We sell floor-care products online and need a robot vacuum and mop for homes with hard floors, rugs and raised door sills. Buyers return robots that smear dirty water, leave a dry strip along the skirting, wet the rugs or stick on a sill. The mop must therefore be rinsed and wrung while it works, and the dry brushes must keep off wet floors. Bin, filter, mop and main brush must come out without tools, and the battery with a screwdriver. The robot travels by parcel, so the pack needs UN 38.3 approval.

We plan 300,000 a year, at an ex-works cost of at most $140 without the station.

The station exists, and the robot backs into it between two guide noses. Measured from the floor and the robot's centreline, it offers:
- 24 V contacts 51 mm to each side, 78 mm high
- water probes 8 mm to each side, 36 mm high
- a dust duct of 37 x 25 mm under the belly, centred 45.5 mm left and 24.5 mm behind the middle

| Need | Target |
|---|---|
| Width between chair legs | 390 mm at most |
| Gap under furniture | 110 mm |
| Mass, empty | 6 kg at most |
| Cleaning time per charge, at 65 W average | 60 min |
| Travel speed | 0.25 m/s |
| Door sill | 18 mm |
| Unmopped strip at a skirting | 10 mm at most |
| Rug pile kept dry | 10 mm |
| Dust / clean water / dirty water | 250 / 110 / 90 ml |
| Suction at the fan, sealed | 25 kPa |
| Drop in its carton | 0.8 m |

# The design

I start with the skirting, because it shapes the whole robot. A round body turns anywhere, but its flank curves away from the wall. Even at the full 390 mm, a mop fixed inside with its rear corner 110 mm behind the middle ends at √(195² − 110²) = 161 mm, which leaves 34 mm dry. So the mop has to slide out.

It also has to be washed as it runs. Two spinning pads would press well, but I can't wring a pad while it lies on the floor. A roller shows me its top all the time. I choose a pile 42 mm across and 260 mm long. Sixteen nozzles wet it, and a stainless scraper 2 mm deep in the pile wrings it into a tray. The roller lies across the rear, 84 mm behind the middle, so that it wipes what the vacuum has already cleaned.

**Getting the roller out, down and up**

The carriage runs on two 6 mm rods and moves 50 mm to the right. The felt on its end then stands 192 mm from the centre, 15 mm past the 176.5 mm body. From felt to pile is 4.9 mm, and that is the dry strip.

A small gearmotor drives a rack through an 18-tooth pinion. 0.15 N m at 7.2 mm gives 21 N, or about 19 N after losses. If the rack pushed the carriage directly, a wall would push against a 380:1 gearbox that won't turn back. So it pushes through a long coil spring: 4.9 N at rest and 12.9 N when a wall has pushed the mop right in. An air cylinder would do the same with seals and another valve, and the $140 decides for the spring.

Two springs of 2.1 N and about half a kilogram of mop press the roller down with 9 to 10 N. At a friction of 0.6 that costs up to 10 x 0.6 x 0.021 = 0.13 N m. The roller's motor is rated 0.3 N m, which leaves 0.17 N m, or 8 N at the pile, for the scraper. Its drag is still to be measured. For rugs a crank of 8.25 mm raises the mop. Weight and springs make about 11 N where the crank stands level, so it needs about 0.1 N m of its 0.15. It stops 14° past the top, where the load holds it and the motor can rest. The roller then hangs 14.8 mm up.

Each brush rises 6 mm on its own crank and gearmotor, of the same kind. I allow 10 N for each, or 0.08 N m. Four equal gearmotors also serve the price.

**Eighteen millimetres of sill**

Both drive wheels meet a sill together, and nothing pushes them from behind. A 70 mm wheel at an 18 mm edge needs a grip of √(35² − 17²)/17 = 1.8, which is more than a tyre finds on a household floor. At a grip of 0.8 the wheel would have to be 164 mm across, and the furniture gap is 110 mm. So I keep 70 mm wheels and hang a lever that swings about each axle. It carries a toothed 24 mm tyre, driven from the axle by gears of 28, 21 and 10 teeth. When a step blocks that tyre, the gears carry the lever down through 50°, and it lifts the axle by up to 21 mm.

Lifting about 15 N at 46.5 mm takes 0.7 N m, but once the mop leaves the floor too, up to half the robot, 26 N, needs 1.2 N m. The wheel motor gives 32 mN m at stall, x 56 x 0.67 = 1.2 N m. With nothing to spare, the load through the swing must be worked out before release, and may call for a stronger motor. At that stall the 28-tooth gear sees 1.2/0.0175 = 69 N, and 69/(3.6 x 1.25 x 0.206) = 74 MPa at its tooth root. Moist glass-filled nylon holds about 110 MPa, so that gear is PA6-GF30, and its idler is acetal. That yields at about 65 MPa and takes the same 69 N, so its teeth have yet to be worked out and may need more width.

On the flat, 0.28 N m at 35 mm gives 8 N per wheel, 16 N together. Mop, brush and rolling drag need roughly 10 N. The motors are brushed 385s. Brushless ones would last longer, but each needs a dearer driver. The axle runs in two sintered bushes. With 15 N at the tyre the inner one carries 25 N on 6 x 6 mm, or 0.7 MPa. A spring on each arm presses its wheel down with 13.6 N. That is just under the wheel's share of the weight, so the arm rests on its stop and the mop stays on the floor.

**What has to fit around them**

A lidar on top would see all round. Its head needs 11 mm above its floor, plus 1 mm of air and a 3 mm roof. On a 95 mm lid that makes 110 mm, with nothing left under the furniture. I put it behind a slot in the bumper instead. It sees about 190°, less three thin posts, and the robot turns to see the rest.

The main brush lies ahead of the axle, the bin just behind it and the fan to the bin's right. A silicone bellows joins the floating brush housing to a fixed elbow at the bin's inlet, so nothing rubs there. The brush turns at 1,200 rpm in two ball bearings with 0.1 N m. I allow 3 N of drag at 19 mm, or 0.06 N m. The side brush has 0.03 N m; I allow 0.3 N at 70 mm, or 0.02 N m.

An hour at 65 W is 65 Wh, or 81 Wh if the pack may lose a fifth with age. I take a bought 14.4 V, 6.4 Ah pack of 92 Wh, with its own protection board. It stands in front, against the water and the mop at the rear. With full tanks and a raised mop the caster would still go light, so three steel plates, 125 g together, lie beside it.

**Making it 300,000 times**

At this volume nearly everything is injection moulded. Shells, chassis and mop housing are PC-ABS for the parcel drop, with walls of about 3.2 mm. The chassis plate is 3.7 mm, with a grid of ribs below. Most walls lean 0.6 to 1° to leave the mould. Edges where its halves shut on each other lean 3°. Wheel housings, arms and gearcases are PA6-GF30. Gears pair acetal with nylon, and the first gear is the same in all four gearcases. Tyres are TPU moulded over their hubs. The axle is headed from stainless wire, and its journals are ground. Scraper, steel plates and contacts are stamped, the roller and brush tubes are sawn, and gaskets are die-cut. Fan, lidar, camera, pumps and motors are bought.

Leads run round the bin to one main board in front, above the battery and away from the tanks. The mop's hoses and leads hang in loops over the tanks that follow the 50 mm stroke. A 15 A fuse and the main switch lie between the battery and every drive.

Wheel arms, brush unit, mop and tanks are built aside. The chassis takes wheels, caster and bumper first, then brushes, carriage and mop, then fan, tanks and rear panel. Lidar, camera and board follow, then the upper shell. Battery and bottom covers go in from below. For a new battery the owner takes off the side brush and the brush guard, then ten screws.

**Check against the brief**

- Smears: the roller is rinsed and wrung as it turns. Whether one tankful of water keeps it clean is to be tested.
- Width: met, 353 mm, or 368 mm with the mop out. Height: met, 96 mm, or 106 mm with the taller bin.
- Mass: met by my estimate of 5.3 kg, or 5.4 kg once taller walls add about 70 g and more steel 50 g, still to be weighed.
- Cleaning time: met, 85 min new and 68 min with a fifth of the capacity gone.
- Speed: met, 80 rpm x π x 70 mm = 0.29 m/s.
- Sill: to be tested. The levers reach 21 mm, but their torque has no margin yet, and nose and caster must ride up too.
- Dry strip: met, 4.9 mm while the felt touches the wall.
- Rugs: met for clearance, 14.8 mm of lift over 10 mm of pile. Whether the wrung roller drips is to be tested.
- Dry brushes: both rise 6 mm; how deep a puddle that clears is to be tested.
- Dust: missed. Beside the filter 97 x 43 x 53 mm remain, about 215 ml with the lid's dish taken off. For now the station has to empty it more often. Before release bin, deck, lid and bumper must rise 10 mm: 97 x 43 x 10 mm adds 42 ml and makes 257 ml, with 4 mm left under the furniture.
- Water: missed. Up to their overflows the tanks hold about 93 ml clean (2,630 mm² x 36 mm, less the pipe) and 80 ml dirty. Wider tanks would need the room of the rear wall or the mop, so both tanks must grow 8 mm upward under the raised deck, to 114 and 98 ml (x 44/36). Their lids then reach 82 mm, so the leads and hoses that cross them at 76 to 87 mm need a new way. The 40 g of extra water lies 138 mm behind the axle and needs about 50 g more steel 110 mm ahead of it (40 x 138/110). The three plates already fill the height above the bottom cover, so a place for it must still be found.
- Suction: met by the fan's rating of 30 kPa; at the brush it is to be tested.
- Station interfaces: met, with contacts at 51 and 78 mm, water ports at 8 and 36 mm, and a dust port of 37 x 25 mm at 45.5 and 24.5 mm.
- Tool-free parts and battery access: met. The robot must first slide the mop out, so that its button can be reached. The side brush does need one screw.
- Carton drop and UN 38.3: to be tested.
- Cost: not costed. The parts list must be priced against the $140 before release. Brushed motors, four equal gearmotors, shared gears and the coil-spring cushion serve it.

Some weak spots stay open. No drive has a brake, so the brushes' run-on must be measured. The brush lifts hold by their gear ratio alone. If shaking makes them creep down, their cranks need a stop past the top, like the mop's.

One more is a hazard. The main switch lies under the lid, out of reach when hair or a finger is caught in a brush. So the main board needs a cut-off in the drives' supply, a transistor that the top key and the wheels' drop switches open without the controller. So far both are only inputs to it. Before release it must be tried on a running brush.

The cut-off, the taller parts and the added steel aren't in the model yet: it still has the lower bin, deck, lid, bumper and tanks and only the three steel plates.

design.py (build123d, millimetres) builds the pieces and their assembly, and ends with product, the parts list, where each made piece names the folder of its shop programs. Its other words: bodies: what moves as one, the first standing still; joins: how the copies of a body hold; joints: a tree, each at 0 in the pose drawn; stops: copies that meet at the end of a range; couples: gears, screws, belts and cables; followers: pushed along until they touch; rolls: how it runs on the floor; springs: their two ends; cables: drawn only; order: each copy with the way it comes from, and how far; show: about six seconds of the product at work; along: threaded on before the wire is fixed; pushed: stays until it is moved on; bends: pressed aside as the other moves; limbs: a latch, tab or flap that bends as part of its piece; yearly: how many are made in a year; spec: the ratings, loads, sizes and flows of such a product; drives: what moves each axis. Part 1 of 5:

FILE: design.py
"""Robot vacuum with a self-washing roller mop. It drives toward -y; its left side is +x.

Shells and housings have the robot's centre as their origin; wheels, gears and bought units have their own axis.
"""
import math

from build123d import *


# ---- Mouldings and screws
WALL, DRAFT = 3.2, 1
SHUT_OFF = 3  # the lean of an opening's edges, where the halves of the mould meet on them
GATE_FLAT = 0.6  # from an edge gate to the piece beside it
CORNER, ROOT = 1.5, 0.8  # fillets in the inside corners of full walls; and of thin walls and ribs
PILOT, CLEAR, BOSS = 2.3, 3.2, 6.6  # for 2.9 thread-forming screws
PILOT_S, CLEAR_S, BOSS_S = 1.75, 2.4, 5  # for 2.2 thread-forming screws
SEAT, CORE_SLOPE = 2.8, 0.01  # the straight length of a deep hole, and the draft of the rest
PRESS = 0.08  # interference of bushes and bearings with their moulded seats
SEAM = 0.5  # width and depth of a seam's groove
SIDES = (1, -1)  # left, right

# ---- Levels
BELLY, COVER_RIM = 12, 24.8
PLATE_LOW, PLATE, PLATE_R = 27, 30.7, 170.9  # chassis plate
DECK_LOW, DECK, TOP = 88.8, 92, 95

# ---- Skin
BODY_R, BUMPER_LOW, BUMPER_TOP, BUMPER_TRAVEL = 176.5, 25, 96, 3
BUMPER_R_LOW, BUMPER_R_TOP = 175, 172.2
SKIRT_R, SKIRT_LOW, SKIRT_DRAFT, SKIRT_FRONT, FRONT_R = 174.8, 22, 1.4, 1.5, 165.3
LID_R, LID_ARC_R, LID_ARC_Y = 162, 304.5, -216.5
SLOT_LOW, SLOT_TOP, SLOT_FROM, SLOT_TO = 45, 63.5, -31, 61.6  # angles from the front to the centres of its round ends
POSTS = [(s * 70, -158.4) for s in SIDES]
CAMERA_HALF, CAMERA_TOP = 42, 84
EDGE_ANGLE, EDGE_HALF, EDGE_LOW, EDGE_TOP = -77, 22, 33.5, 66.5
NOTCH_ANGLE, NOTCH_TOP = -44.5, 45
VENT_PITCH, VENT_HIGH = 4.65, 2.6
VENTS = {1: (31.5, 10, [(16.2, 6), (23.1, 5), (29, 3.6), (33.9, 2.8)]), -1: (30.3, 8, [(23.8, 6), (30.7, 4.6), (36, 2.8)])}  # lowest row, rows, columns
PANEL_HALF, STRIP_LOW, PANEL_TOP = 73, 69, 87.5
PORT_X, PORT_Z, CONTACT_ANGLE, CONTACT_Z = 8, 36, 17.3, 78.3
KEY_Y, KEY_ARM, KEY_WIDE, KEY_TURNS = -101, 36, 10, (90, 210, 330)
LIGHT_AT, LIGHT_LONG, LIGHT_WIDE = 16.5, 15, 1.8
BATTERY_LABEL = (-55, 55, -104.5, -75.5)
DUST_PORT = (27, 64, 12, 37)

# ---- Wheels
WHEEL_X, WHEEL_D, WHEEL_W, LUGS = 115, 70, 22, 18
AXLE = (-4, WHEEL_D / 2)
PIVOT, ARM_X, DROP = (-64, 29.5), 127, 30
WHEEL_MOTOR, HORN, SPRING_X, SPRING_POST_Y = (-51, 53), (-76, 80), 135.5, 10
HOUSING_X, HOUSING_FRONT, HOUSING_BACK, HOUSING_TOP = 100, -84, 35.2, 75.2
UP_STOP = 60.5  # where the arm bears on its housing, over the axle
CLIMB, CLIMB_D, LEVER_SWING = (-50.5, 22), 24, 50
LEVER_STOP, LEVER_HOOK, LEVER_ANCHOR = (-11.5, 22), (-22.5, 42.5), (-28.5, 67.6)
EYE_D, EYE_HOLE, EYE_T = 4.6, 2, 1.4  # eyes for the hooks of the lever's spring
CASTER_Y, TRAIL, CASTER_D, CASTER_W = -134, 14.5, 19, 16
SOCKET_D, SOCKET_SEAT, SOCKET_TOP = 7.4, 22, 33  # the caster's socket
REAR_WHEEL = (66, 132, 14.5)

# ---- Gearing; teeth and module
PINION, FIRST_WHEEL, FIRST_PINION, SECOND_WHEEL, SECOND_PINION = (12, 0.5), (42, 0.5), (12, 0.6), (48, 0.6), (12, 0.8)
AXLE_WHEEL, SIDE_WHEEL, IDLER, BRUSH_WHEEL, RACK_PINION = (48, 0.8), (24, 0.8), (36, 0.6), (30, 0.6), (18, 0.8)
CLIMB_GEAR, CLIMB_IDLER, CLIMB_PINION = (28, 1.25), (21, 1.25), (10, 1.25)  # from the axle to the climbing wheel
IDLER_SHIFT, PINION_SHIFT, PINION_SPREAD, TOOTH_ROOT = 0.2, 0.4, 0.7, 0.4  # their profile shifts, what these add to the last centre distance, and the root radius
CASE_FLOOR, LOW_ROW, HIGH_ROW, CASE_RIM, CASE_TOP, FACE = 2, 2.3, 7.8, 13.2, 15.2, 5  # levels in every gearcase
MOTOR_385, MOTOR_320, SHAFT_FLAT = (27.7, 38, 10, 2.3, 16), (24.4, 17, 6, 2, 17), 0.3  # can, length, pilot, shaft and screw pitch of these motors

# ---- Brushes
BRUSH, BRUSH_D, BRUSH_FROM, BRUSH_TO, BRUSH_LIFT, BRUSH_SINK = (-43, 19), 38, -84, 66, 6, 1.2
BRUSH_MOTOR, BRUSH_GUIDES = (-52, 59), [(-76, -73), (58, -14)]
DUCT, DUCT_WALL, BELLOWS_LOW, BELLOWS_TOP, CUFF = (0, 42, -32, -20), 1.6, 43, 61, 3  # the riser's bore, and the bellows on it
INLET, INLET_LAND, ELBOW_FACE = (*DUCT[:2], 63, 73), 4.5, -10.8  # the way into the bin, in x and z
GUARD = (-98, 98, -72, 4)
LATCHES = [(-45, -5), (72, -5)]
SIDE_BRUSH, SIDE_ARM_Z, SIDE_ARM_SLOPE = (-108, -111), 15.5, 0.23
SIDE_MOTOR, SIDE_CASE_Z, SIDE_GUIDES = (-76, -97), 48, [(-68.5, -80.5), (-88, -131)]
CRANK_R, CRANK_TIP, CRANK_PIN, LIFT_Z = 8.25, 2.6, 4, 68
SIDE_LIFTER, BRUSH_LIFTER = (-50, -91), (-5, -80)  # gearmotors' faces

# ---- Mop
ROLLER, ROLLER_D, PILE, MOP_SLIDE, MOP_LIFT = (84, 21), 42, 260, 50, 15
MOP_SINK = 2 * CRANK_R - MOP_LIFT  # the crank lets go of the mop, so that the floor carries it
MOP_RIGHT, MOP_LEFT, MOP_FRONT, MOP_BACK, MOP_TOP, TRAY_TOP = -137.3, 127.7, 48, 110, 46, 26
BAY_FRONT, BAY_BACK, BAY_LEFT, BAY_CEILING, BAY_ROOF = 45.8, 112.2, 131, 62, 64.5
BAY_RIBS = (-112, 68)  # they take the roller's drag
NOZZLES, NOZZLE_Y, NOZZLE_BAR = 16, 67, (-132, 120)
CARRIAGE_FROM, CARRIAGE_TO, RODS, ROD_Z, ROD_D = -50, 58, (61.5, 100), 69, 6
MOP_POSTS, MOP_SPRINGS, MOP_LIFTER = [(-43, 81), (51, 81)], [(-28, 81), (36, 81)], (3, 81, 72)
SLIDER, RACK_Y = (82, 56, 78), 51
CLEAN_INLET, DIRTY_OUTLET, MOP_LEAD, ROLLER_LEAD = (-19, 69.2), (-16, 54.4), (44, 92), (122, 90)
TRAY_FROM, TRAY_TO, TRAY_LOW, TRAY_BACK, TRAY_LIP = -110, 124.2, 8, 63.4, 23.5
CATCH_PAD, CATCH_TRAVEL, BUTTON, BUTTON_BACK = (-135, -124), 2.5, (-137, -128.2, 29, 42.6), MOP_FRONT + 1.7

# ---- Inner units
BATTERY, BATTERY_TOP, PACK_TOP, BATTERY_PAD = (-58, 82, -106, -76), 60, 57.8, 3.5
SWELL, PLUG_BAY = 2.8, (80, 96.3, -103, -80.5)  # room for the cells to swell, and for their plug
WEIGHT = [(28, -133), (73, -133), (124, -87), (124, -80), (99, -80), (99, -105), (86, -105), (82, -111.5), (28, -111.5)]
WEIGHT_T, WEIGHTS, WEIGHT_SCREWS = 3, 3, [(46, -122), (112, -90)]
BIN, BIN_TOP, BIN_LID, BIN_CATCH, WELL_TOP = (-30, 96, -8, 40), 85.6, 87, (33, 80), 78
DUCT_GASKET, FAN_GASKET, FILTER_SEAL, BIN_SEAL = 4, 4, 3, 2  # foam, each squeezed by about 30 %
FAN, FAN_FACE, FAN_FEET, FAN_SEAT, GROMMET_LIP = (13, 58), -32.5, [(-60, -11), (-60, 37), (-82, -11)], 44, 1.5
FAN_COVER, FAN_COVER_TOP, FAN_TOWERS, FAN_LEAD = (-96.5, -34, -18.6, 44.4), 86.3, [(-88, 37.2), (-71, -11.4)], -78
FAN_WALL, FAN_NECK, EXHAUST_FRONT = 2.2, 49.6, 14.5
LIDAR_Y, LIDAR_FEET, LIDAR_SEAT = -138, [(27, -148), (-27, -148), (-19, -115.4)], 36
TRAY_TOWERS, HOOD_LOW = [(-30, -127), (32, -117), (104, -98)], 64
CAMERA_FEET, CAMERA_SEAT = [(s * 30, -145) for s in SIDES], 71
BOARD_Z, BOARD_ON_HOOD, BOARD_ON_CHASSIS = 77, [(s * 60, -138.5) for s in SIDES], [(-28, -78.5), (73, -78.5), (21.5, -104)]
BOARD_T, KEY_BOARD_Z, KEY_SCREWS = 1.6, 85.2, [(0, KEY_Y + 31.5), (0, KEY_Y)]
TANK_FRONT, TANK_BACK, TANK_LOW, TANK_TOP = 116.5, 153, 31.4, 72
TANK_ENDS, TANK_TOWERS = {1: 77, -1: -96}, {1: (83.5, 124), -1: (-102.5, 121)}
TANK_SPIGOTS, SPIGOT_TOP = {1: [(66, 128)], -1: [(-84, 126), (-52, 144)]}, TANK_TOP + 4.2
OVERFLOWS, OVERFLOW_TOP, SPOUT_LOW, SPOUT_D = {1: (54, 124.5), -1: (-70, 124.5)}, 69.5, 25, 7
LEVEL_PROBES, PROBE_D = {1: (30, 125), -1: (-20, 125)}, 5
SPIGOTS, JET = {1: (3.4, 1.6), -1: (3, 1.1)}, 0.6  # outside and bore for dirty and for clean water; silicone hose 3.2 x 2 is stretched over them
PUMP_X, PUMP_Y, PUMP_Z, PUMP_FEET = {1: 116, -1: -122}, 98, 75.5, [(-13.5, -14), (13.5, -22)]
MAIN_SWITCH, SWITCH_SEAT = (-62, -38), 86.8
MAGNETS = [(s * 118, -60) for s in SIDES] + [(s * 70, 62) for s in SIDES]
PANEL_HOOKS, PANEL_CATCH = [(s * x, y) for x, y in ((100, 76), (56, 118), (15, 154)) for s in SIDES], DECK - 8
FINGER_X, FINGER_Y, BUMPER_SPRING = 72, -138, 16
BUMPER_PIN, BUMPER_PIN_D, BUMPER_ROCK = (0, -164), 3, 0.5  # the bumper slides and rocks on this pin
CLIFFS = [(45, -151, 197), (-45, -151, -17), (136, -80, 240), (-136, -80, -60), (150, 39.5, 180), (-150, 39.5, 0)]  # place, and the way to the screw
CARPET, EAR, PLUG_HOLE = (-50, -127, 20), 12, (2.2, 8.4, -2.45, 2.45)  # a sensor's plug of 5 x 4.2 passes the plate

# ---- Screw places
COVER_SCREWS = [(-105, -72.5), (105, -72.5), (-64, -126), (36, -140), (156.5, 8.5), (-156.5, 8.5), (142, 25), (-142, 25)]
NOSE_SCREWS, NOSE_SEAT, NOSE_BOSS = [(s * 146, -72) for s in SIDES], 23, 24.7
HATCH, HATCH_TOP, HATCH_SEAT, HATCH_SCREWS = (-97, -57.5, 2, 9), BELLY + 2.6, BELLY + 1.6, [(-88, 5.5), (-66, 5.5)]
REAR_SCREWS, CUP_FLOOR = [(-111, 121), (111, 121), (-29, 146), (9, 147)], 20
SHELL_ON_HOOD, SHELL_ON_HOUSING, SHELL_ON_ROOF, SHELL_SEAT = (49, -149.5), (148, -42), (146, 52), 79
HOUSING_SCREWS, HOUSING_MOUNT = [(96.3, -72), (96.3, -22.5), (118, 38.6)], {1: (150, 22), -1: (149, -24)}
PANEL_SCREWS, PANEL_SEAT = [(s * 52, 159) for s in SIDES], PLATE + 3.5
ELBOW_SCREWS = [(DUCT[0] - 7.5, -13.3), (DUCT[1] + 7.5, -13.3)]
SWITCHES = {"bumper": (63.5, FINGER_Y - 1.5, PLATE + 2.5), "drop": (123, -50, HOUSING_TOP + 2.5), "mop": (62, 81, BAY_ROOF + 2.5)}


# ---------------------------------------------------------------- Sketches and features

def polar(r, angle, about=(0, 0)):
    return about[0] + r * math.cos(math.radians(angle)), about[1] + r * math.sin(math.radians(angle))


def bearing_of(a, b):
    return math.degrees(math.atan2(b[1] - a[1], b[0] - a[0]))


def swung(point, about, angle):
    return polar(math.dist(point, about), bearing_of(about, point) + angle, about)


def both(*points):
    """The points, and their mirror images on the other side of the robot."""
    return [(s * p[0], *p[1:]) for p in points for s in SIDES]


def grown(box, by):
    return box[0] - by, box[1] + by, box[2] - by, box[3] + by


def outline(points, r=0):
    if sum(a[0] * b[1] - b[0] * a[1] for a, b in zip(points, [*points[1:], points[0]])) < 0:
        points = points[::-1]
    with BuildSketch() as sketch:
        Polygon(*points, align=None)
        if r:
            fillet(sketch.vertices(), r)
    return sketch.sketch


def rect(u0, u1, v0, v1, r=0):
    return outline([(u0, v0), (u1, v0), (u1, v1), (u0, v1)], r)


def discs(points, d):
    with BuildSketch() as sketch:
        with Locations(*[tuple(p[:2]) for p in points]):
            Circle(d / 2)
    return sketch.sketch


def disc(d, at=(0, 0)):
    return discs([at], d)


def slot(a, b, wide):
    with BuildSketch() as sketch:
        with Locations(((a[0] + b[0]) / 2, (a[1] + b[1]) / 2)):
            SlotCenterToCenter(math.dist(a, b), wide, rotation=bearing_of(a, b))
    return sketch.sketch


def hull(circles, by=0):
    """The band round circles (centre, radius) that are listed anticlockwise."""
    pairs = list(zip(circles, [*circles[1:], circles[0]]))
    normals = [bearing_of(a, b) - math.degrees(math.acos((ra - rb) / math.dist(a, b))) for (a, ra), (b, rb) in pairs]
    with BuildSketch() as sketch:
        with BuildLine():
            for k, ((a, ra), (b, rb)) in enumerate(pairs):
                before, now = normals[k - 1], normals[k]
                ThreePointArc(polar(ra + by, before, a), polar(ra + by, before + (now - before) % 360 / 2, a), polar(ra + by, now, a))
                Line(polar(ra + by, now, a), polar(rb + by, now, b))
        make_face()
    return sketch.sketch


def flatted(d, across):
    """A round shaft or hole with one flat."""
    return disc(d) & rect(-d, d, -d, across - d / 2)


def hexagon(across):
    return outline([polar(across / math.sqrt(3), 60 * k) for k in range(6)])


def spun(sketch, angle, to=(0, 0)):
    return sketch.moved(Location((*to, 0), angle))


def teeth(gear, shift):
    """Involute teeth of 20 degrees, one of them along x, with the backlash of moulded gears."""
    count, module = gear
    pitch = count * module / 2
    base, root, tip = pitch * math.cos(math.radians(20)), pitch - (1.25 - shift) * module, pitch + (0.95 + shift) * module
    involute = lambda r: math.tan(math.acos(base / r)) - math.acos(base / r)
    half = lambda r: math.degrees((math.pi / 2 + 2 * shift * math.tan(math.radians(20)) - 0.1) / count + involute(pitch) - involute(max(r, base)))
    start = max(root, base)
    edges = []
    for k in range(count):
        at = lambda r, side, k=k: polar(r, 360 * k / count + side * half(r))
        for side in SIDES:
            edges.append(Edge.make_three_point_arc(at(start, side), at((start + tip) / 2, side), at(tip, side)))
            if start > root:
                edges.append(Edge.make_line(at(root, side), at(start, side)))
        edges += [Edge.make_line(at(tip, -1), at(tip, 1)), Edge.make_line(at(root, 1), at(root, -1, k + 1))]
    return Face(Wire(edges))


PLANES = {"z": Plane.XY, "x": Plane.YZ, "y": Plane.XZ}  # sketches across x are (y, z), across y (x, z)


def prism(sketch, a, b, draft=DRAFT, axis="z"):
    """The sketch at level a, extruded to level b and narrowing toward it by the draft."""
    a, b = (-a, -b) if axis == "y" else (a, b)
    solids = []
    for face in [f for s in (sketch if isinstance(sketch, list) else [sketch]) for f in s.faces()]:
        solid = Solid.extrude(face, (0, 0, b - a))
        if draft:
            sides = [f for f in solid.faces() if abs(f.normal_at().Z) < 0.5]
            solid = solid.draft(sides, Plane((0, 0, 0), z_dir=(0, 0, b - a)), draft)
        solids.append(solid.moved(PLANES[axis].offset(a).location))
    return solids[0] if len(solids) == 1 else Compound(solids)


def turned(profile, at=(0, 0), axis="z", r=0):
    """A profile of (radius, level) revolved about an axis through that point."""
    face = outline([(p, -h if axis == "y" else h) for p, h in profile], r).face().moved(Plane.XZ.location)
    return Solid.revolve(face, 360, Axis.Z).moved(PLANES[axis].location * Location((*at, 0), 90))


def edges_at(solid, level, axis="z"):
    across = "xyz".index(axis)
    return solid.edges().filter_by(lambda e: all(abs(tuple(e @ t)[across] - level) < 1e-4 for t in (0, 0.5, 1)))


def rounded(solid, level, r, axis="z"):
    """The solid with its edges at that level rounded."""
    return solid.fillet(r, edges_at(solid, level, axis))


def tub(solid, mouth, r, axis="z"):
    """A flat-sided solid with all its edges rounded but those at the level of its mouth."""
    return solid.fillet(r, solid.edges() - edges_at(solid, mouth, axis))


def footed(sketch, a, b, r, draft=0.6):
    """A wall that stands on level a, with a fillet round its foot."""
    floor = prism(rect(-400, 400, -400, 400), a, a - math.copysign(1, b - a), 0)
    stood = floor + prism(sketch, a, b, draft)
    return stood.fillet(r, edges_at(stood, a).filter_by(lambda e: e.length < 800)) - floor


def put(shapes, mode=Mode.ADD):
    add([s for shape in (shapes if isinstance(shapes, list) else [shapes]) for s in shape.solids()], mode=mode)


def cut(shapes):
    put(shapes, Mode.SUBTRACT)


def keep(shape):
    put(shape, Mode.INTERSECT)


def pad(sketch, a, b, draft=DRAFT, axis="z"):
    put(prism(sketch, a, b, draft, axis))


def pocket(sketch, a, b, draft=DRAFT, axis="z"):
    cut(prism(sketch, a, b, draft, axis))


def bosses(points, a, b, d=BOSS, axis="z"):
    """Round bosses, d across at their free end b."""
    pad([disc(d + 2 * abs(b - a) * math.tan(math.radians(DRAFT)), p) for p in points], a, b, DRAFT, axis)


def bore(point, d, a, b, axis="z", lead=0):
    """A straight hole from its mouth at a to b, with a lead-in chamfer."""
    mouth = [(d / 2 + lead, a), (d / 2, a + math.copysign(lead, b - a))] if lead else [(d / 2, a)]
    return turned([(0, a), *mouth, (d / 2, b), (0, b)], point[:2], axis)


def holes(points, d, a, b, axis="z", lead=0):
    cut([bore(point, d, a, b, axis, lead) for point in points])


def seats(points, d, a, b, axis="z", lead=0.3, slope=CORE_SLOPE):
    """Deep holes for pins: drafted from their mouth at a, and straight over the last stretch to b."""
    way = math.copysign(1, b - a)
    r = d / 2 + (abs(b - a) - SEAT) * slope
    cut([turned([(0, a), (r + lead, a), (r, a + way * lead), (d / 2, b - way * SEAT), (d / 2, b), (0, b)], p[:2], axis) for p in points])


def reamed(d, top, deep):
    """A hole on the z axis that is reamed after moulding, with its lead-in and the drill's point."""
    return turned([(0, top), (d / 2 + 0.3, top), (d / 2, top - 0.3), (d / 2, top - deep), (0, top - deep - 0.3 * d)])


def pilots(points, d, a, b, axis="z"):
    """Holes for thread-forming screws: straight at their mouth at a, and drafted where they run deep."""
    way, rest = math.copysign(1, b - a), abs(b - a) - SEAT
    end = [(d / 2, a + way * SEAT), (d / 2 - rest * CORE_SLOPE, b)] if rest > 1 else [(d / 2, b)]
    cut([turned([(0, a), (d / 2 + 0.3, a), (d / 2, a + way * 0.3), *end, (0, b)], p[:2], axis) for p in points])


def screw_bosses(points, a, b, deep=9, small=False):
    bosses(points, a, b, BOSS_S if small else BOSS)
    pilots(points, PILOT_S if small else PILOT, b, b - math.copysign(deep, b - a))


def towers(points, top):
    """Tall screw bosses on the chassis plate, cored from below."""
    bosses(points, PLATE, top, 7.4)
    pocket(discs(points, 4.5), BELLY + WALL, top - 12.5, 0.6)
    pilots(points, PILOT, top, top - 10.5)


def radial(shape, angle):
    """What is drawn at the front of the robot, turned about its centre toward the left."""
    return shape.moved(Location((0, 0, 0), angle))


def handed(side):
    if side < 0:
        mirror(about=Plane.YZ, mode=Mode.REPLACE)


def meeting(a, ra, b, rb, side):
    """The point at ra from a and rb from b."""
    d = math.dist(a, b)
    return polar(ra, bearing_of(a, b) + side * math.degrees(math.acos((ra * ra + d * d - rb * rb) / (2 * ra * d))), a)


def centres(a, b):
    return (a[0] + b[0]) * a[1] / 2


# ---- Gear centres, from the motor to the output
WHEEL_SECOND = polar(centres(SECOND_PINION, AXLE_WHEEL), 174, AXLE)
WHEEL_FIRST = meeting(WHEEL_MOTOR, centres(PINION, FIRST_WHEEL), WHEEL_SECOND, centres(FIRST_PINION, SECOND_WHEEL), 1)
SIDE_SECOND = polar(centres(SECOND_PINION, SIDE_WHEEL), 20, SIDE_BRUSH)
SIDE_FIRST = meeting(SIDE_MOTOR, centres(PINION, FIRST_WHEEL), SIDE_SECOND, centres(FIRST_PINION, SECOND_WHEEL), 1)
BRUSH_IDLER = polar(centres(IDLER, BRUSH_WHEEL) - 0.3, 92, BRUSH)
BRUSH_FIRST = meeting(BRUSH_MOTOR, centres(PINION, FIRST_WHEEL), BRUSH_IDLER, centres(FIRST_PINION, IDLER), 1)
CLIMB_MIDDLE = meeting(AXLE, centres(CLIMB_GEAR, CLIMB_IDLER), CLIMB, centres(CLIMB_IDLER, CLIMB_PINION) + PINION_SPREAD, -1)
WHEEL_CASE = [(AXLE, 23), (WHEEL_FIRST, 14.2), (WHEEL_MOTOR, 14), (PIVOT, 6)]
SIDE_CASE = [(SIDE_BRUSH, 13.4), (SIDE_FIRST, 14.4), (SIDE_MOTOR, 13.6), (SIDE_SECOND, 18)]
BRUSH_CASE = [(BRUSH, 12.6), (BRUSH_FIRST, 14.2), (BRUSH_MOTOR, 14)]
WHEEL_CASE_SCREWS = [(-61, 40), (-21.5, 59), polar(23.5, 50, AXLE)]
SIDE_CASE_SCREWS = [polar(18.4, 110, SIDE_SECOND), polar(15, -60, SIDE_FIRST)]
BRUSH_CASE_SCREWS = [(-59.5, 43), (-30.5, 28), polar(14.5, 40, BRUSH_MOTOR)]
BRUSH_CASE_FEET = [(-63.3, 33), (-24.5, 33)]
CRANK_START = math.degrees(math.asin(BRUSH_LIFT / 2 / CRANK_R))  # the brushes' cranks swing this far below and above level
CRANK_SUNK = math.degrees(math.asin((BRUSH_LIFT / 2 + BRUSH_SINK) / CRANK_R))  # here the main brush floats on the floor
MOP_CRANK_START, PAST_CENTRE = math.degrees(math.acos(1 - MOP_SINK / CRANK_R)), 14  # the raised mop rests against a stop past centre
LIFT_LIP = LIFT_Z - BRUSH_LIFT / 2 + CRANK_PIN / 2
BATTERY_ROOF = BATTERY_TOP + 2.5


def motor_screws(motor, first, size=MOTOR_385):
    return [polar(size[4] / 2, bearing_of(motor, first) + turn, motor) for turn in (90, -90)]


def hole_of(sensor):
    return polar(6.8, sensor[2], sensor)


def ear_of(sensor):
    return polar(EAR, sensor[2], sensor)


# ---------------------------------------------------------------- Skin

def bumper_body(by=0):
    return turned([(0, BUMPER_LOW), (BUMPER_R_LOW + 0.2 + by, BUMPER_LOW), (BUMPER_R_TOP + by, TOP), (0, TOP)])


def notch(by=0):
    """The opening for the side brush."""
    shape = outline([(-29.5 - by * 1.2, BUMPER_LOW - 5), (29.5 + by * 1.2, BUMPER_LOW - 5), (17.8 + by * 0.6, NOTCH_TOP + by), (-17.8 - by * 0.6, NOTCH_TOP + by)], 2 + by)
    return radial(prism(shape, -150, -190, 0, "y"), NOTCH_ANGLE)


def bumper_half():
    """The front half, whose ends lean forward."""
    return prism(outline([(-4, BUMPER_LOW - 1), (-9, BUMPER_TOP + 1), (-200, BUMPER_TOP + 1), (-200, BUMPER_LOW - 1)]), -200, 200, 0, "x")


BUMPER_WIDEST, STRIP_R, STRIP_INSIDE, STRIP_TOP = 25.6, 173.8, 167.4, PLATE_LOW - 0.2  # the strips lie in a rebate of its lower edge
TAB_ANGLES, TAB_WIDE = (-26, 38), 3.6


def bumper_blank():
    return turned([(0, BUMPER_LOW), (BODY_R - 0.5, BUMPER_LOW), (BODY_R, BUMPER_WIDEST), (BODY_R - 0.05, 27.8), (BUMPER_R_LOW, 29.4),
                   (BUMPER_R_TOP, TOP - 0.3), (BUMPER_R_TOP - 0.4, TOP + 0.6), (BUMPER_R_TOP - 1.2, BUMPER_TOP), (0, BUMPER_TOP)])


def bumper_inside(z):
    return 172.4 - (z - 20) * 3 / 70.6


def bumper_room():
    return turned([(0, 20), (STRIP_R, 20), (STRIP_R, STRIP_TOP), (bumper_inside(STRIP_TOP), STRIP_TOP), (bumper_inside(90.6), 90.6), (168.7, 91.8), (168.7, 92.8), (170.1, BUMPER_TOP), (170.1, 99), (0, 99)])


def lidar_slot():
    """The slot, its round ends, and the camera's opening above it."""
    middle, half = (SLOT_LOW + SLOT_TOP) / 2, CAMERA_HALF + 0.3
    section = outline([(165, SLOT_LOW + 0.1), (180, SLOT_LOW - 0.2), (180, SLOT_TOP + 0.2), (165, SLOT_TOP - 0.1)]).face().moved(Plane.XZ.location)
    ends = [radial(prism(disc(SLOT_TOP - SLOT_LOW + 0.5, (0, middle)), -180, -165, DRAFT, "y"), angle) for angle in (SLOT_FROM, SLOT_TO)]
    opening = outline([(-55, middle), (55, middle), (55, SLOT_TOP - 0.1), (half, SLOT_TOP - 0.1), (half, CAMERA_TOP), (-half, CAMERA_TOP), (-half, SLOT_TOP - 0.1), (-55, SLOT_TOP - 0.1)], 4.5)
    return [radial(Solid.revolve(section, SLOT_TO - SLOT_FROM, Axis.Z), SLOT_FROM - 90), *ends, prism(opening, -180, -155, DRAFT, "y")]


def edge_window():
    return radial(prism(rect(-EDGE_HALF - 1.8, EDGE_HALF + 1.8, EDGE_LOW - 1.8, EDGE_TOP + 1.8, 4), -180, -168, 14, "y"), EDGE_ANGLE)


def bumper_tab(angle, by=0):
    """It locates the front strip."""
    return spun(rect(-TAB_WIDE / 2 - by, TAB_WIDE / 2 + by, -STRIP_R - 1, -STRIP_INSIDE + by), angle)


def make_bumper():
    with BuildPart() as part:
        put(bumper_blank())
        put(bumper_body(1.1) & notch(3.2))  # the lip follows the notch
        cut(bumper_room())
        pad([bumper_tab(a) for a in TAB_ANGLES], BUMPER_LOW, STRIP_TOP, 0)
        keep(bumper_half())
        cut(notch())
        cut(lidar_slot())
        cut(edge_window())
    return part.part


def make_slot_post():
    """It stands in the slot, with y inward; its two tongues lie behind the bumper's wall."""
    low, top, lap = SLOT_LOW - 0.03, SLOT_TOP + 0.01, 4
    behind = lambda z, by=0.03: (math.hypot(*POSTS[0]) - bumper_inside(z) + by, z)
    shape = [behind(low, -2.7), behind(low), behind(low - lap), behind(low - lap, 1.6), behind(top + lap, 1.6), behind(top + lap), behind(top), behind(top, -2.7)]
    with BuildPart() as part:
        pad(outline(shape), -1, 1, 0.6, "x")
    return part.part


def bumper_strip(start, end):
    ring = rect(STRIP_INSIDE, STRIP_R - 0.1, BUMPER_LOW, STRIP_TOP).face().moved(Plane.XZ.location)
    return radial(Solid.revolve(ring, end - start, Axis.Z), start - 90)


def end_tab(side):
    """It slides between chassis and bottom cover, and carries the bumper's end."""
    pad(rect(*sorted((side * 159, side * 169)), -22, -12), BUMPER_LOW, STRIP_TOP, 0)


def make_front_strip():
    """It runs between chassis and bottom cover. Its pin guides the bumper, and its two fingers bear on the springs: a knock on one flank moves that side's finger only."""
    with BuildPart() as part:
        put(bumper_strip(-34, 87))
        pocket(rect(-20, 20, -180, GATE_FLAT - STRIP_R), BUMPER_LOW, STRIP_TOP, 0)  # a flat for the gate
        end_tab(1)
        pad([rect(s * FINGER_X - 6, s * FINGER_X + 6, -156, FINGER_Y + 1.5) & disc(340) for s in SIDES], BUMPER_LOW, STRIP_TOP, 0)
        pad([spun(rect(-7, 7, -STRIP_INSIDE - 1, -STRIP_INSIDE + 4), a) for a in TAB_ANGLES], BUMPER_LOW, STRIP_TOP, 0)  # bridges behind the bumper's tabs
        pocket([bumper_tab(a, 0.2) for a in TAB_ANGLES], BUMPER_LOW, STRIP_TOP, 0)
        pad([rect(s * FINGER_X - 4, s * FINGER_X + 4, FINGER_Y - 2.6, FINGER_Y) for s in SIDES], STRIP_TOP, 37.5, 0.5)
        pad(rect(-5, 5, -STRIP_INSIDE - 2, BUMPER_PIN[1] + 2.2, 1), BUMPER_LOW, STRIP_TOP, 0)
        bosses([BUMPER_PIN], STRIP_TOP, PLATE - 1.4, BUMPER_PIN_D)
    return part.part


def make_side_strip():
    with BuildPart() as part:
        put(bumper_strip(-87, -55))
        end_tab(-1)
    return part.part


def skirt_plan(by=0):
    with BuildSketch() as sketch:
        Circle(SKIRT_R - by)
        add(rect(-200, 200, -200, SKIRT_FRONT + by), mode=Mode.SUBTRACT)
        fillet(sketch.vertices().filter_by(lambda v: v.Y < 10 and abs(v.X) > 100), 5.5 - by)
    return sketch.sketch


def shell_body(by=0):
    """The upper shell as a solid; with by, the room inside that wall."""
    top, eave = TOP - 0.7 - by * 1.1, SKIRT_R - 1.55 - by if by else 180
    crown = turned([(0, 10), (eave + 2, 10), (eave, top - (eave - 163) * 8 / 17), (163, top), (0, top)], r=CORNER if by else 0)
    rear = prism(skirt_plan(by), SKIRT_LOW, TOP, SKIRT_DRAFT)
    front = prism(disc(2 * (FRONT_R + 0.1 - by)), CAMERA_TOP, DECK_LOW if by else TOP, DRAFT)
    return (rear + (rounded(front, DECK_LOW, CORNER) if by else front)) & crown


def vent_slots(side):
    low, rows, columns = VENTS[side]
    slots = [rect(y - w / 2, y + w / 2, low + k * VENT_PITCH - VENT_HIGH / 2, low + k * VENT_PITCH + VENT_HIGH / 2, 1.2) for k in range(rows) for y, w in columns]
    return prism(slots, side * 176, side * 165.5, 0.6, "x")


SHELL_SCREWS = both(SHELL_ON_HOOD, SHELL_ON_HOUSING, SHELL_ON_ROOF)
ROD_ENDS = [(x, y) for x in (CARRIAGE_FROM - MOP_SLIDE - 3.5, CARRIAGE_TO + 3.5) for y in RODS]


def light_slots(by=0):
    return [slot(polar(LIGHT_AT - LIGHT_LONG / 2, a, (0, KEY_Y)), polar(LIGHT_AT + LIGHT_LONG / 2, a, (0, KEY_Y)), LIGHT_WIDE + 2 * by) for a in KEY_TURNS]


def beside_hook(hook, inner, outer, half):
    x, y = hook
    return rect(*sorted(x + math.copysign(1, x) * u for u in (inner, outer)), y - half, y + half)


def shell_openings():
    """Toward the bumper, for the mop, and for the rear panel."""
    return [prism(rect(-168.8, 168.8, -200, 12), SKIRT_LOW, CAMERA_TOP, SHUT_OFF), prism(rect(-200, -110, BAY_FRONT, BAY_BACK + 2.5), SKIRT_LOW, BAY_CEILING + 1.5),
            prism(rect(-PANEL_HALF - 0.7, PANEL_HALF + 0.7, 140, 200), SKIRT_LOW, PANEL_TOP + 0.2, 0.5)]


def make_upper_shell():
    sx, sy = MAIN_SWITCH
    with BuildPart() as part:
        put(shell_body())
        cut(shell_body(WALL))
        # Deck, sunk for the lid and the rear top panel
        pad(disc(2 * LID_R + 3.6), TOP - 1.5, DECK_LOW, 0)
        pocket(disc(2 * LID_R + 0.7), TOP, DECK)
        pocket(rect(-15, 15, -170, -157), TOP, DECK - 1.5)  # a fingertip lifts the lid here
        cut(shell_openings())
        # Ribs under the deck
        pad([rect(-134, 134, 44, 45.8), rect(-104, 104, -62, -60.2), rect(*grown(BIN, 2.9), 6), rect(BIN_CATCH[0] - 11, BIN_CATCH[0] + 11, BIN[2] - 5.4, 45),
             *[rect(*sorted((s * 102.2, s * 104)), -122, 44) for s in SIDES]], DECK_LOW, DECK_LOW - 2.8, 0)
        pocket(rect(*grown(BIN, 0.9), 4.3) + rect(BIN_CATCH[0] - 9, BIN_CATCH[0] + 9, BIN[2] - 3.4, BIN[3] + 3.4), DECK, DECK_LOW - 3)
        # Screw wells, magnet cups, the main switch's well, and posts that hold down the mop's rods
        pad(discs(SHELL_SCREWS, 11), DECK_LOW, SHELL_SEAT)
        pocket(discs(SHELL_SCREWS, 6.8), DECK, SHELL_SEAT + 2)
        holes(SHELL_SCREWS, CLEAR, DECK, SHELL_SEAT)
        bosses(KEY_SCREWS, DECK_LOW, KEY_BOARD_Z + BOARD_T, 8.4)
        holes(KEY_SCREWS, BOSS_S + 0.5, DECK, KEY_BOARD_Z)
        pad(discs(MAGNETS, 13), DECK_LOW, DECK - 7)
        pocket(discs(MAGNETS, 9.6), DECK, DECK - 2.2)
        holes(MAGNETS, 6.1, DECK - 2.2, DECK - 5.2)
        pad(rect(sx - 14, sx + 14, sy - 11, sy + 11, 3), DECK_LOW, SWITCH_SEAT - 2)
        pocket(rect(sx - 12, sx + 12, sy - 9, sy + 9, 1), DECK, SWITCH_SEAT)
        pocket(rect(sx - 9.55, sx + 9.55, sy - 6.4, sy + 6.4), SWITCH_SEAT, SWITCH_SEAT - 2, 0)  # cut-out of a 19 x 13 rocker switch
        bosses(ROD_ENDS, DECK_LOW, ROD_Z + ROD_D / 2, 3)
        bosses(BOARD_ON_HOOD + BOARD_ON_CHASSIS, DECK_LOW, BOARD_Z + BOARD_T + 2.5, 4)  # they pass a load on the lid through the board's screws to the chassis
        pad([beside_hook(p, -4, 2, 5) for p in PANEL_HOOKS], DECK_LOW, PANEL_CATCH)
        pocket([beside_hook(p, -2.2, 0.16, 3.25) for p in PANEL_HOOKS], DECK, PANEL_CATCH, 0.6)
        pocket(light_slots(0.3), DECK, DECK_LOW, 0)
        cut([vent_slots(side) for side in SIDES])
    return part.part


def key_plan(by=0):
    with BuildSketch() as sketch:
        for turn in KEY_TURNS:
            add(spun(rect(0, KEY_ARM + by, -KEY_WIDE / 2 - by, KEY_WIDE / 2 + by), turn, (0, KEY_Y)))
        reach = lambda v: math.hypot(v.X, v.Y - KEY_Y)
        fillet(sketch.vertices().filter_by(lambda v: reach(v) > 20), 3 + by)
        fillet(sketch.vertices().filter_by(lambda v: reach(v) < 10), 9 - by)
    return sketch.sketch


def top_disc():
    return turned([(0, DECK), (LID_R, DECK), (LID_R, TOP - 1.2), (LID_R - 1.5, TOP - 0.4), (LID_R - 6, TOP), (0, TOP)])


def scoop(long=17, r=20, deep=1.2):
    """A barrel along x that dips into the plane z = 0."""
    side = Edge.make_three_point_arc((-long, 0, 0.1), (0, 0, -deep), (long, 0, 0.1))
    return Solid.revolve(Face(Wire([side, *Wire.make_polygon([side @ 1, (long, 0, r), (-long, 0, r), side @ 0], close=False).edges()])), 180, Axis((0, 0, r), (1, 0, 0))).rotate(Axis((0, 0, r), (1, 0, 0)), -90)


def make_lid():
    with BuildPart() as part:
        put(top_disc())
        keep(prism(disc(2 * LID_ARC_R, (0, LID_ARC_Y)), DECK, TOP, 0))
        pocket(key_plan(0.4), TOP, DECK, 0)
        # A scoop runs out from each tip of the key
        cut([scoop().moved(Location((*polar(KEY_ARM - 2, turn, (0, KEY_Y)), TOP), turn)) for turn in KEY_TURNS])
        bosses(MAGNETS, DECK, DECK - 2, 9)
        holes(MAGNETS, 6.1, DECK - 2, DECK + 1)
    return part.part


PANEL_BARB = [(-1.2, DECK), (0, DECK), (0, PANEL_CATCH + 0.08), (0.6, PANEL_CATCH - 0.6), (0.6, PANEL_CATCH - 0.9), (-0.2, PANEL_CATCH - 1.9), (-1, PANEL_CATCH - 1.9)]


def make_rear_top_panel():
    with BuildPart() as part:
        put(top_disc())
        pocket(disc(2 * LID_ARC_R + 0.9, (0, LID_ARC_Y)), TOP, DECK)
        pocket(rect(-20, 20, LID_R + 0.35 - GATE_FLAT, 170), TOP, DECK, 0)  # a flat for the gate
        for x, y in PANEL_HOOKS:  # their ramps let it be prised off
            hook = outline([(x + math.copysign(1, x) * u, z) for u, z in PANEL_BARB])
            put(prism(hook, y - 4, y + 4, 0, "y") & prism(beside_hook((x, y), -4, 4, 3), DECK, 80))
    return part.part


def make_key_trim():
    """It is plated down to the ends of its bosses, and is the touch key's electrode: its middle boss is screwed down on a ring of the key board."""
    centre, face = (0, KEY_Y), TOP - 0.5
    with BuildPart() as part:
        pad(key_plan(), DECK, face, 8)
        screw_bosses(KEY_SCREWS, DECK, KEY_BOARD_Z + BOARD_T, 5.6, small=True)
        pocket(light_slots(0.03), face, DECK, 0)
        pocket(discs([polar(29, a, centre) for a in KEY_TURNS[1:]], 1.4), face, DECK, 0)  # microphones
        pocket(disc(1.4, polar(27.5, KEY_TURNS[0], centre)), face, face - 0.5, 0)
    return part.part


def make_light_bar():
    with BuildPart() as part:
        pad(slot((-LIGHT_LONG / 2, 0), (LIGHT_LONG / 2, 0), LIGHT_WIDE), 0, 3, 0)
    return part.part


def skirt_band(inner, outer, low, top):
    """A part of the rear wall, between two depths under its face."""
    r = lambda z, depth: SKIRT_R - depth - (z - SKIRT_LOW) * math.tan(math.radians(SKIRT_DRAFT))
    return turned([(r(low, inner), low), (r(low, outer), low), (r(top, outer), top), (r(top, inner), top)])


def panel_zone(by=0):
    lean = (PANEL_TOP - SKIRT_LOW) * math.tan(math.radians(0.5))
    return prism(outline([(-PANEL_HALF - 0.4 + by, SKIRT_LOW), (PANEL_HALF + 0.4 - by, SKIRT_LOW), (PANEL_HALF + 0.4 - lean - by, PANEL_TOP), (-PANEL_HALF - 0.4 + lean + by, PANEL_TOP)]), 140, 180, 0, "y")


CONTACT_R, CONTACT_LONG, CONTACT_HIGH, PORT_FLOOR, RECEIVER_Y = 172, 30, 11, 168, 169.3
CONTACT_Y, CONTACT_X = polar(CONTACT_R, CONTACT_ANGLE)


def contact_seats(by, a, b):
    plate = rect(-CONTACT_LONG / 2 - by, CONTACT_LONG / 2 + by, CONTACT_Z - CONTACT_HIGH / 2 - by, CONTACT_Z + CONTACT_HIGH / 2 + by, 1.5 + by)
    return [radial(prism(plate, a, b, 0, "y"), s * CONTACT_ANGLE) for s in SIDES]

def guide_pockets(by=0):
    """The station's two guide noses enter these."""
    wedge = lambda s: prism(outline([(s * (17.4 - by), 180), (s * (18 - by), 164.5 - by), (s * (25 + by / 2), 164.5 - by), (s * (38.5 + by), 168.6 - by), (s * (39 + by), 180)]), 20, 50, 0)
    return [wedge(s) & prism(rect(-60, 60, PORT_Z - 8 - by, PORT_Z + 8 + by), 180, 150, 1.5, "y") for s in SIDES]


def make_rear_panel():
    ports = both((PORT_X, PORT_Z))
    with BuildPart() as part:
        put(skirt_band(WALL, 0, SKIRT_LOW, STRIP_LOW - 0.2))
        put(skirt_band(3.3, 1.3, STRIP_LOW - 2.5, PANEL_TOP - 1))  # behind the dark window
        keep(panel_zone())
        inside = skirt_band(30, 1, SKIRT_LOW, STRIP_LOW)
        put([p & inside for p in guide_pockets(1.8)])
        put((prism(slot(*ports, 16.6), 176, PORT_FLOOR - 2, DRAFT, "y")) & inside)
        cut(guide_pockets())
        pocket(discs(ports, 13.2), 176, PORT_FLOOR, 2, "y")
        holes(ports, 5, PORT_FLOOR, PORT_FLOOR - 2, "y")
        # Flat seats of the charging plates, with holes for their wires and for the docking receiver
        put([seat & skirt_band(2, -1, STRIP_LOW, PANEL_TOP) for seat in contact_seats(-1, CONTACT_R - 3, CONTACT_R)])
        pad(rect(-13, 13, CONTACT_Z - 4.5, CONTACT_Z + 4.5), 171, RECEIVER_Y, 0, "y")
        cut(contact_seats(0.3, CONTACT_R, CONTACT_R + 3))
        holes(both((CONTACT_X, CONTACT_Z), (6, CONTACT_Z)), 4, 176, 155, "y")
        # Forked feet
        put([prism(rect(x - 5, x + 5, PANEL_SEAT - 0.11, PANEL_SEAT + 2.61), 172, y - 3.5, 0.55, "y") & inside for x, y in PANEL_SCREWS])
        pocket([hull([((x, y - 6), CLEAR / 2 + 0.2), ((x, y + 0.5), CLEAR / 2)]) for x, y in PANEL_SCREWS], PANEL_SEAT - 0.5, PANEL_SEAT + 3, 0)
    return part.part


def make_rear_window():
    with BuildPart() as part:
        put(skirt_band(1.27, 0, STRIP_LOW, PANEL_TOP))
        keep(panel_zone())
        pocket([rect(s * CONTACT_X - 15, s * CONTACT_X + 15, CONTACT_Z - CONTACT_HIGH / 2 - 0.2, CONTACT_Z + CONTACT_HIGH / 2 + 0.2, 1.7) for s in SIDES], 180, 150, 0, "y")
    return part.part


def make_charging_plate():
    with BuildPart() as part:
        pad(rect(-CONTACT_LONG / 2, CONTACT_LONG / 2, -CONTACT_HIGH / 2, CONTACT_HIGH / 2, 1.5), 0, 0.5, 0)
    return part.part


def cover_body(by=0):
    """The dished underside as a solid; with by, the room inside that wall."""
    dish = turned([(0, BELLY + by), (150.5 - by * 0.2, BELLY + by), (180, BELLY + 14.5 + by * 1.1), (180, 40), (0, 40)])
    nose = turned([(0, BELLY - 1), (155.5 - by * 1.3, BELLY - 1), (166.2 - by * 1.3, COVER_RIM), (0, COVER_RIM)])  # rides up a threshold
    rear = prism(disc(2 * (171.2 - by)) & rect(-200, 200, SKIRT_FRONT + 5.5 + by, 200), COVER_RIM, BELLY - 1, DRAFT)
    return (nose + rear) & dish


def screw_cups(points):
    put([prism(disc(10.4, p), BELLY, CUP_FLOOR + 2) & cover_body() for p in points])
    pocket(discs(points, 6.8), BELLY - 1, CUP_FLOOR)
    holes(points, CLEAR, CUP_FLOOR, CUP_FLOOR + 2)
    pocket(discs(points, BOSS + 1), COVER_RIM, CUP_FLOOR + 2, 0)


def bay_plan(by=0):
    return rect(-220, BAY_LEFT + by, BAY_FRONT - by, BAY_BACK + by, 11.5 + by)


def side_recess(by=0):
    return turned([(0, BELLY - 1), (33.5 + by * 1.2, BELLY - 1), (27 + by * 0.5, 21.5 + by), (0, 21.5 + by)], SIDE_BRUSH)


def wheel_opening(side):
    points = [(101.5, -51), (126, -51), (126, -68), (168, -68), (168, -48), (155.5, -48), (155.5, -2), (151, 2), (151, 18), (133, 18), (133, 38), (101.5, 38)]
    return outline([(side * x, y) for x, y in points], 1.5)


COVER_SEAM, CORNER_SEAM = 100, [(132, 33.5), (148, 33.5), (148, 29.5), (175, 29.5)]


def hatch_land(by=0):
    """The part of the bottom cover that carries the hatch; it reaches into the guard's edge."""
    return rect(HATCH[0] - 4, HATCH[1] + by, HATCH[2] - by, HATCH[3] + 1.8)


def make_bottom_cover():
    x0, x1, y0, y1 = BATTERY
    with BuildPart() as part:
        put(cover_body())
        cut(cover_body(WALL))
        put(side_recess(WALL) & cover_body())
        cut(side_recess())
        # Ribs that locate the battery, and the duct of the emptying port
        pad([rect(x0 - 2, x0 - 0.3, y0 + 3, y1 - 3), rect(x1 + 0.3, x1 + 2, y0 + 3, y1 - 3), *[rect(x, x + 6, y0 - 2, y0 - 0.3) for x in (x0 + 1, x1 - 7)]], BELLY + WALL, 20)
        pad(rect(*grown(DUST_PORT, 2), 3), BELLY + WALL, PLATE_LOW - 0.2, 0.6)
        pocket(rect(*DUST_PORT, 1.2), BELLY, PLATE_LOW, 0.6)
        screw_cups(COVER_SCREWS)
        put([prism(disc(7.4, p), BELLY, NOSE_BOSS) & cover_body() for p in NOSE_SCREWS])
        pocket(discs(NOSE_SCREWS, 5.6), COVER_RIM, NOSE_BOSS, 0)
        pocket(discs(NOSE_SCREWS, 4.9), BELLY - 1, NOSE_SEAT)
        holes(NOSE_SCREWS, CLEAR_S, NOSE_SEAT, COVER_RIM)
        # Seat of the hatch, and the seams of both rear corners
        pad(hatch_land(), BELLY + WALL, HATCH_TOP + 2.2, 0)
        bosses(HATCH_SCREWS, HATCH_TOP + 2.2, HATCH_SEAT + 7.2, BOSS_S)
        pocket(rect(*grown(HATCH, 0.2), 1.7), BELLY, HATCH_TOP, 0)
        pilots(HATCH_SCREWS, PILOT_S, HATCH_TOP, HATCH_SEAT + 7.2)
        pocket(rect(HATCH_SCREWS[0][0] + 4, HATCH_SCREWS[1][0] - 4, HATCH[2] + 1.6, HATCH[3] - 1.6, 1), HATCH_TOP, HATCH_TOP + 2.2, 0)
        for side in SIDES:
            line = [(side * x, y) for x, y in CORNER_SEAM]
            cut(prism(outline(line + [(x - side * SEAM, y - SEAM) for x, y in line[::-1]]), BELLY - 1, COVER_RIM, 0) - cover_body().moved(Pos(0, 0, SEAM)))
        pocket(disc(10, BRUSH_GUIDES[0]), BELLY + WALL, BELLY + WALL - BRUSH_SINK - 0.2, 0)  # the floating brush sinks into it
        pocket([rect(*BATTERY_LABEL, 2)], BELLY, BELLY + 0.3, 0)
        pocket([rect(-32, -1, GUARD[3] - 1, 15, 1)], BELLY, BELLY + 0.8, 0)  # finger recess behind the guard
        through = [wheel_opening(s) for s in SIDES] + [rect(*grown(GUARD, 0.5), 3) - hatch_land(), disc(53, (0, CASTER_Y)), disc(14, CARPET[:2]), disc(5.4, ear_of(CLIFFS[3]))]
        through += [spun(rect(-8.5, 8.5, -4.5, 4.5, 1), c[2], c[:2]) for c in CLIFFS]
        through += [slot(SIDE_BRUSH, polar(30, bearing_of((0, 0), SIDE_BRUSH), SIDE_BRUSH), 28)]
        pocket(through, BELLY - 1, COVER_RIM + 1, 0.6)
        pocket([bay_plan(0.3) + rect(-220, 220, COVER_SEAM, 200)], BELLY - 1, COVER_RIM + 1, 0.6)
    return part.part


def make_hatch():
    with BuildPart() as part:
        pad(rect(*HATCH, 1.5), HATCH_TOP, BELLY, 0)
        pocket(discs(HATCH_SCREWS, 4.6), BELLY, HATCH_SEAT, 0)
        holes(HATCH_SCREWS, CLEAR_S, HATCH_SEAT, HATCH_TOP)
    return part.part


def rear_axle_bore():
    x = REAR_WHEEL[0]
    return turned([(0, x - 11.6), (1.47, x - 11.6), (1.47, x + 11.3), (1.7, x + 11.6), (2.6, 160), (0, 160)], REAR_WHEEL[1:], "x")


def make_rear_cover():
    x, y, z = REAR_WHEEL
    with BuildPart() as part:
        put(cover_body())
        cut(cover_body(WALL))
        # Round fairing that carries the rear wheel
        put(turned([(0, 9.5), (12, 9.5), (15, BELLY + 1.5), (15.3, 24), (0, 24)], (x, y)) - cover_body(WALL))
        cut(turned([(0, 11.7), (11.2, 11.7), (12.6, 14), (12.9, 25), (0, 25)], (x, y)))
        pad([rect(x + s * 10.8 - 2.6, x + s * 10.8 + 2.6, y - 4.4, y + 4.4) for s in SIDES], 11.7, z + 4)
        pocket(rect(x - 8.3, x + 8.3, y - 10.2, y + 10.2, 1), 20, 9, 0.6)
        cut(rear_axle_bore())
        screw_cups(REAR_SCREWS)
        pocket([bay_plan(0.3) + rect(-220, 220, -200, COVER_SEAM + 0.5)], BELLY - 1, COVER_RIM + 1, 0.6)
    return part.part


TRAY_R = 168.2
TRAY_WALL = [(-95, -138.5), (-78, -141), (-24, -136), (-14, -117), (14, -117), (23, -128), (88, -116), (140, -88.3)]


def tray_plan(behind):
    """The lidar's chamber, from the bumper to its back wall."""
    line = [(x, y + behind) for x, y in TRAY_WALL]
    return outline([(line[0][0], -190), (line[-1][0], -190), *line[::-1]])


def tray_room():
    """Over the tray's floor, and past the leaning ends of its wall."""
    ends = [rect(-130, TRAY_WALL[0][0] + 1.4, -190, -60), rect(TRAY_WALL[-1][0] - 1.4, 170, -190, -60)]
    tips = [rect(-110, -90, -190, -139.6), rect(125, 150, -190, -96.5)]
    return rounded(prism(tray_plan(0), HOOD_LOW, SLOT_LOW, 0.6), SLOT_LOW, CORNER) + prism(tips, HOOD_LOW, SLOT_LOW, 0.6) + prism(ends, HOOD_LOW, SLOT_LOW, SHUT_OFF)


def make_lidar_tray():
    with BuildPart() as part:
        pad(tray_plan(WALL + 0.4) & disc(2 * TRAY_R), HOOD_LOW, SLOT_LOW - WALL, 0.6)
        cut(tray_room())
        pad([slot(p, (p[0] + (4 if p[0] > 100 else 0), p[1] - 7), 8) - tray_plan(1) for p in TRAY_TOWERS], HOOD_LOW - WALL, HOOD_LOW, 0)
        holes(TRAY_TOWERS, CLEAR, HOOD_LOW, HOOD_LOW - WALL)
        holes([(0, LIDAR_Y)], 37.4, SLOT_LOW + 1, SLOT_LOW - WALL)
        pocket([spun(rect(166.2, 180, -3.5, 3.5), bearing_of((0, 0), p)) for p in POSTS], SLOT_LOW + 1, SLOT_LOW - WALL, 0)  # the bumper's posts move into these
        bosses([(73, -145)], SLOT_LOW, HOOD_LOW, 1.8)
    return part.part


def make_lidar_hood():
    top = HOOD_LOW + WALL
    with BuildPart() as part:
        plan = tray_plan(WALL + 0.4) + rect(-66, -20, -140, -133.5) + [slot(p, (p[0], p[1] - 9), 9) for p in TRAY_TOWERS]
        pad((plan & disc(2 * FRONT_R)) - rect(-41, 41, -180, -149.5), HOOD_LOW, top, 0)
        pad([rect(*sorted((s * 41.4, s * 60)), -153.6, -150.8) for s in SIDES], HOOD_LOW, CAMERA_LOW)  # ledges beside the camera
        holes(TRAY_TOWERS, CLEAR, top, HOOD_LOW)
        screw_bosses(both(SHELL_ON_HOOD), top, SHELL_SEAT, 12)
        screw_bosses(BOARD_ON_HOOD, top, BOARD_Z, 10.5)
        screw_bosses(CAMERA_FEET, top, CAMERA_SEAT, 5.6, small=True)
    return part.part


CAMERA_LOW, CAMERA_HIGH = 56.6, 80


def make_camera_bezel():
    face = prism(outline([(-45, -150), (-45, -160), (-30.5, -165.6), (30.5, -165.6), (45, -160), (45, -150)]), 50, 90, 0)
    with BuildPart() as part:
        pad(rect(-40, 40, CAMERA_LOW, CAMERA_HIGH, 1.5), -153, -170, DRAFT, "y")
        keep(face)
        cut([groove - face.moved(Pos(0, SEAM, 0)) for groove in [prism(rect(x - 0.35, x + 0.35, 50, 90), -170, -158, 0, "y") for x, in both((33.5,), (36.5,))]])  # flutes on its flanks
        room = prism(rect(-38, 38, CAMERA_LOW + 1.8, CAMERA_HIGH - 1.8), -153, -170, DRAFT, "y") & prism(outline([(-45, -150), (-45, -157.7), (-30, -163.5), (30, -163.5), (45, -157.7), (45, -150)]), 50, 90, 0)
        cut(tub(room.solid(), -153, ROOT, "y"))
        pocket(rect(-29, 29, CAMERA_LOW + 2.2, CAMERA_HIGH - 3.5, 1), -168, -160, 0, "y")
    return part.part


def make_camera_window():
    with BuildPart() as part:
        pad(rect(-28.92, 28.92, CAMERA_LOW + 2.23, CAMERA_HIGH - 3.53, 1), -163.9, -165.4, 0, "y")
    return part.part


# ---------------------------------------------------------------- Chassis

def gearmotor_seat(place, floor):
    """Two ribs under a 12 x 10 gearmotor and the bosses of its clamp. place: the middle of its face, shaft along local x."""
    x, y, z, turn = place
    if z - 5 > floor:
        pad([spun(rect(u - 0.9, u + 0.9, -10, 10) if u == -7 else rect(u - 0.9, u + 0.9, -5, 5), turn, (x, y)) for u in (-7, -20)], floor, z - 5, 0.6)
    screw_bosses(clamp_screws(place), floor, z, 5.8, small=True)


def clamp_screws(place):
    x, y, _, turn = place
    return [swung((x - 7, y + s * 11.3), (x, y), turn) for s in SIDES]


GEARMOTORS = {"side lift": (*SIDE_LIFTER, LIFT_Z, 180), "brush lift": (*BRUSH_LIFTER, LIFT_Z, 90), "mop lift": (*MOP_LIFTER, 180), "mop slide": (*SLIDER, -90)}
PUMP_SCREWS = {s: [(PUMP_X[s] + u, PUMP_Y + v) for u, v in PUMP_FEET] for s in SIDES}
PUMP_SEAT = BAY_ROOF + 5


def switch_screw(name, side=1):
    x, y, _ = SWITCHES[name]
    return side * x, y + 7.5


def plate_plan(by=0):
    return disc(2 * (FRONT_R - by)) + (disc(2 * (PLATE_R - by)) & rect(-200, 200, SKIRT_FRONT + 5.5 + by, 200))


def chassis_wheel_opening(side):
    points = [(102.5, -57.5), (110, -57.5), (110, -72.5), (142.4, -72.5), (142.4, -59.5), (146.5, -59.5), (146.5, -67.5), (170, -67.5), (170, -34), (155, -34), (151.5, 0),
              (151.5, 16.5), (144, 16.5), (144, 20.5), (128, 20.5), (128, 33.5), (102.5, 33.5)]
    return outline([(side * x, y) for x, y in points])


def brush_opening():
    return outline([(-86, -68.6), (-20, -68.6), (-20, -73.2), (-4, -73.2), (-4, -68.6), (85.5, -68.6), (85.5, -18.5), (45.6, -18.5), (45.6, -16.2), (-3.6, -16.2), (-3.6, -18.5), (-86, -18.5)])


RIB_FIELDS = [(-101, 22, 11.5, 43, 8, 3), (69, 101, 6, 43, 2, 3), (-57, 48, 114.6, 139, 7, 2)]  # from and to in x and y, cells


def waffle(x0, x1, y0, y1, columns, rows, rib=2.6):
    """A grid of ribs between the plate and the bottom cover."""
    long, wide, low = (x1 - x0 - rib) / columns, (y1 - y0 - rib) / rows, BELLY + WALL + 0.3
    cell = tub(prism(rect(x0 + rib, x0 + long, y0 + rib, y0 + wide), PLATE_LOW, low, -0.6), low, ROOT)
    put(footed(rect(x0, x1, y0, y1, ROOT + rib / 2), PLATE_LOW, low, ROOT) - [cell.moved(Pos(i * long, j * wide)) for i in range(columns) for j in range(rows)])


def rim_wall(r, start, end, top):
    """A wall round the plate's edge, between two angles from the front."""
    sector = outline([(0, 0), *[polar(260, start - 90 + (end - start) * k / 2) for k in range(3)]])
    put(footed((disc(2 * r + 10) - disc(2 * (r - WALL - 0.2))) & sector, PLATE, top, CORNER) & prism(disc(2 * r), PLATE, top, 0.6))


def pivot_bore(side):
    return turned([(0, side * 102), (2.05, side * 102), (2.05, side * 146.2), (2.3, side * 146.6), (2.4, side * 190), (0, side * 190)], PIVOT, "x")


def mop_bay():
    return prism(bay_plan(0.5), PLATE_LOW, BAY_CEILING, 0.6)


def tunnel_mouth():
    """The tunnel's open end leans inward from the plate's edge."""
    r = lambda z: PLATE_R - (z - PLATE) * math.tan(math.radians(SHUT_OFF))
    return turned([(0, PLATE_LOW), (r(PLATE_LOW), PLATE_LOW), (r(BAY_ROOF), BAY_ROOF), (0, BAY_ROOF)]) & prism(rect(-200, 0, 0, 200), PLATE_LOW, BAY_ROOF, 0)


def tunnel_bounds():
    return tunnel_mouth() + prism(disc(340.6) & rect(-10, 200, 0, 200), PLATE, BAY_ROOF, 0.6)
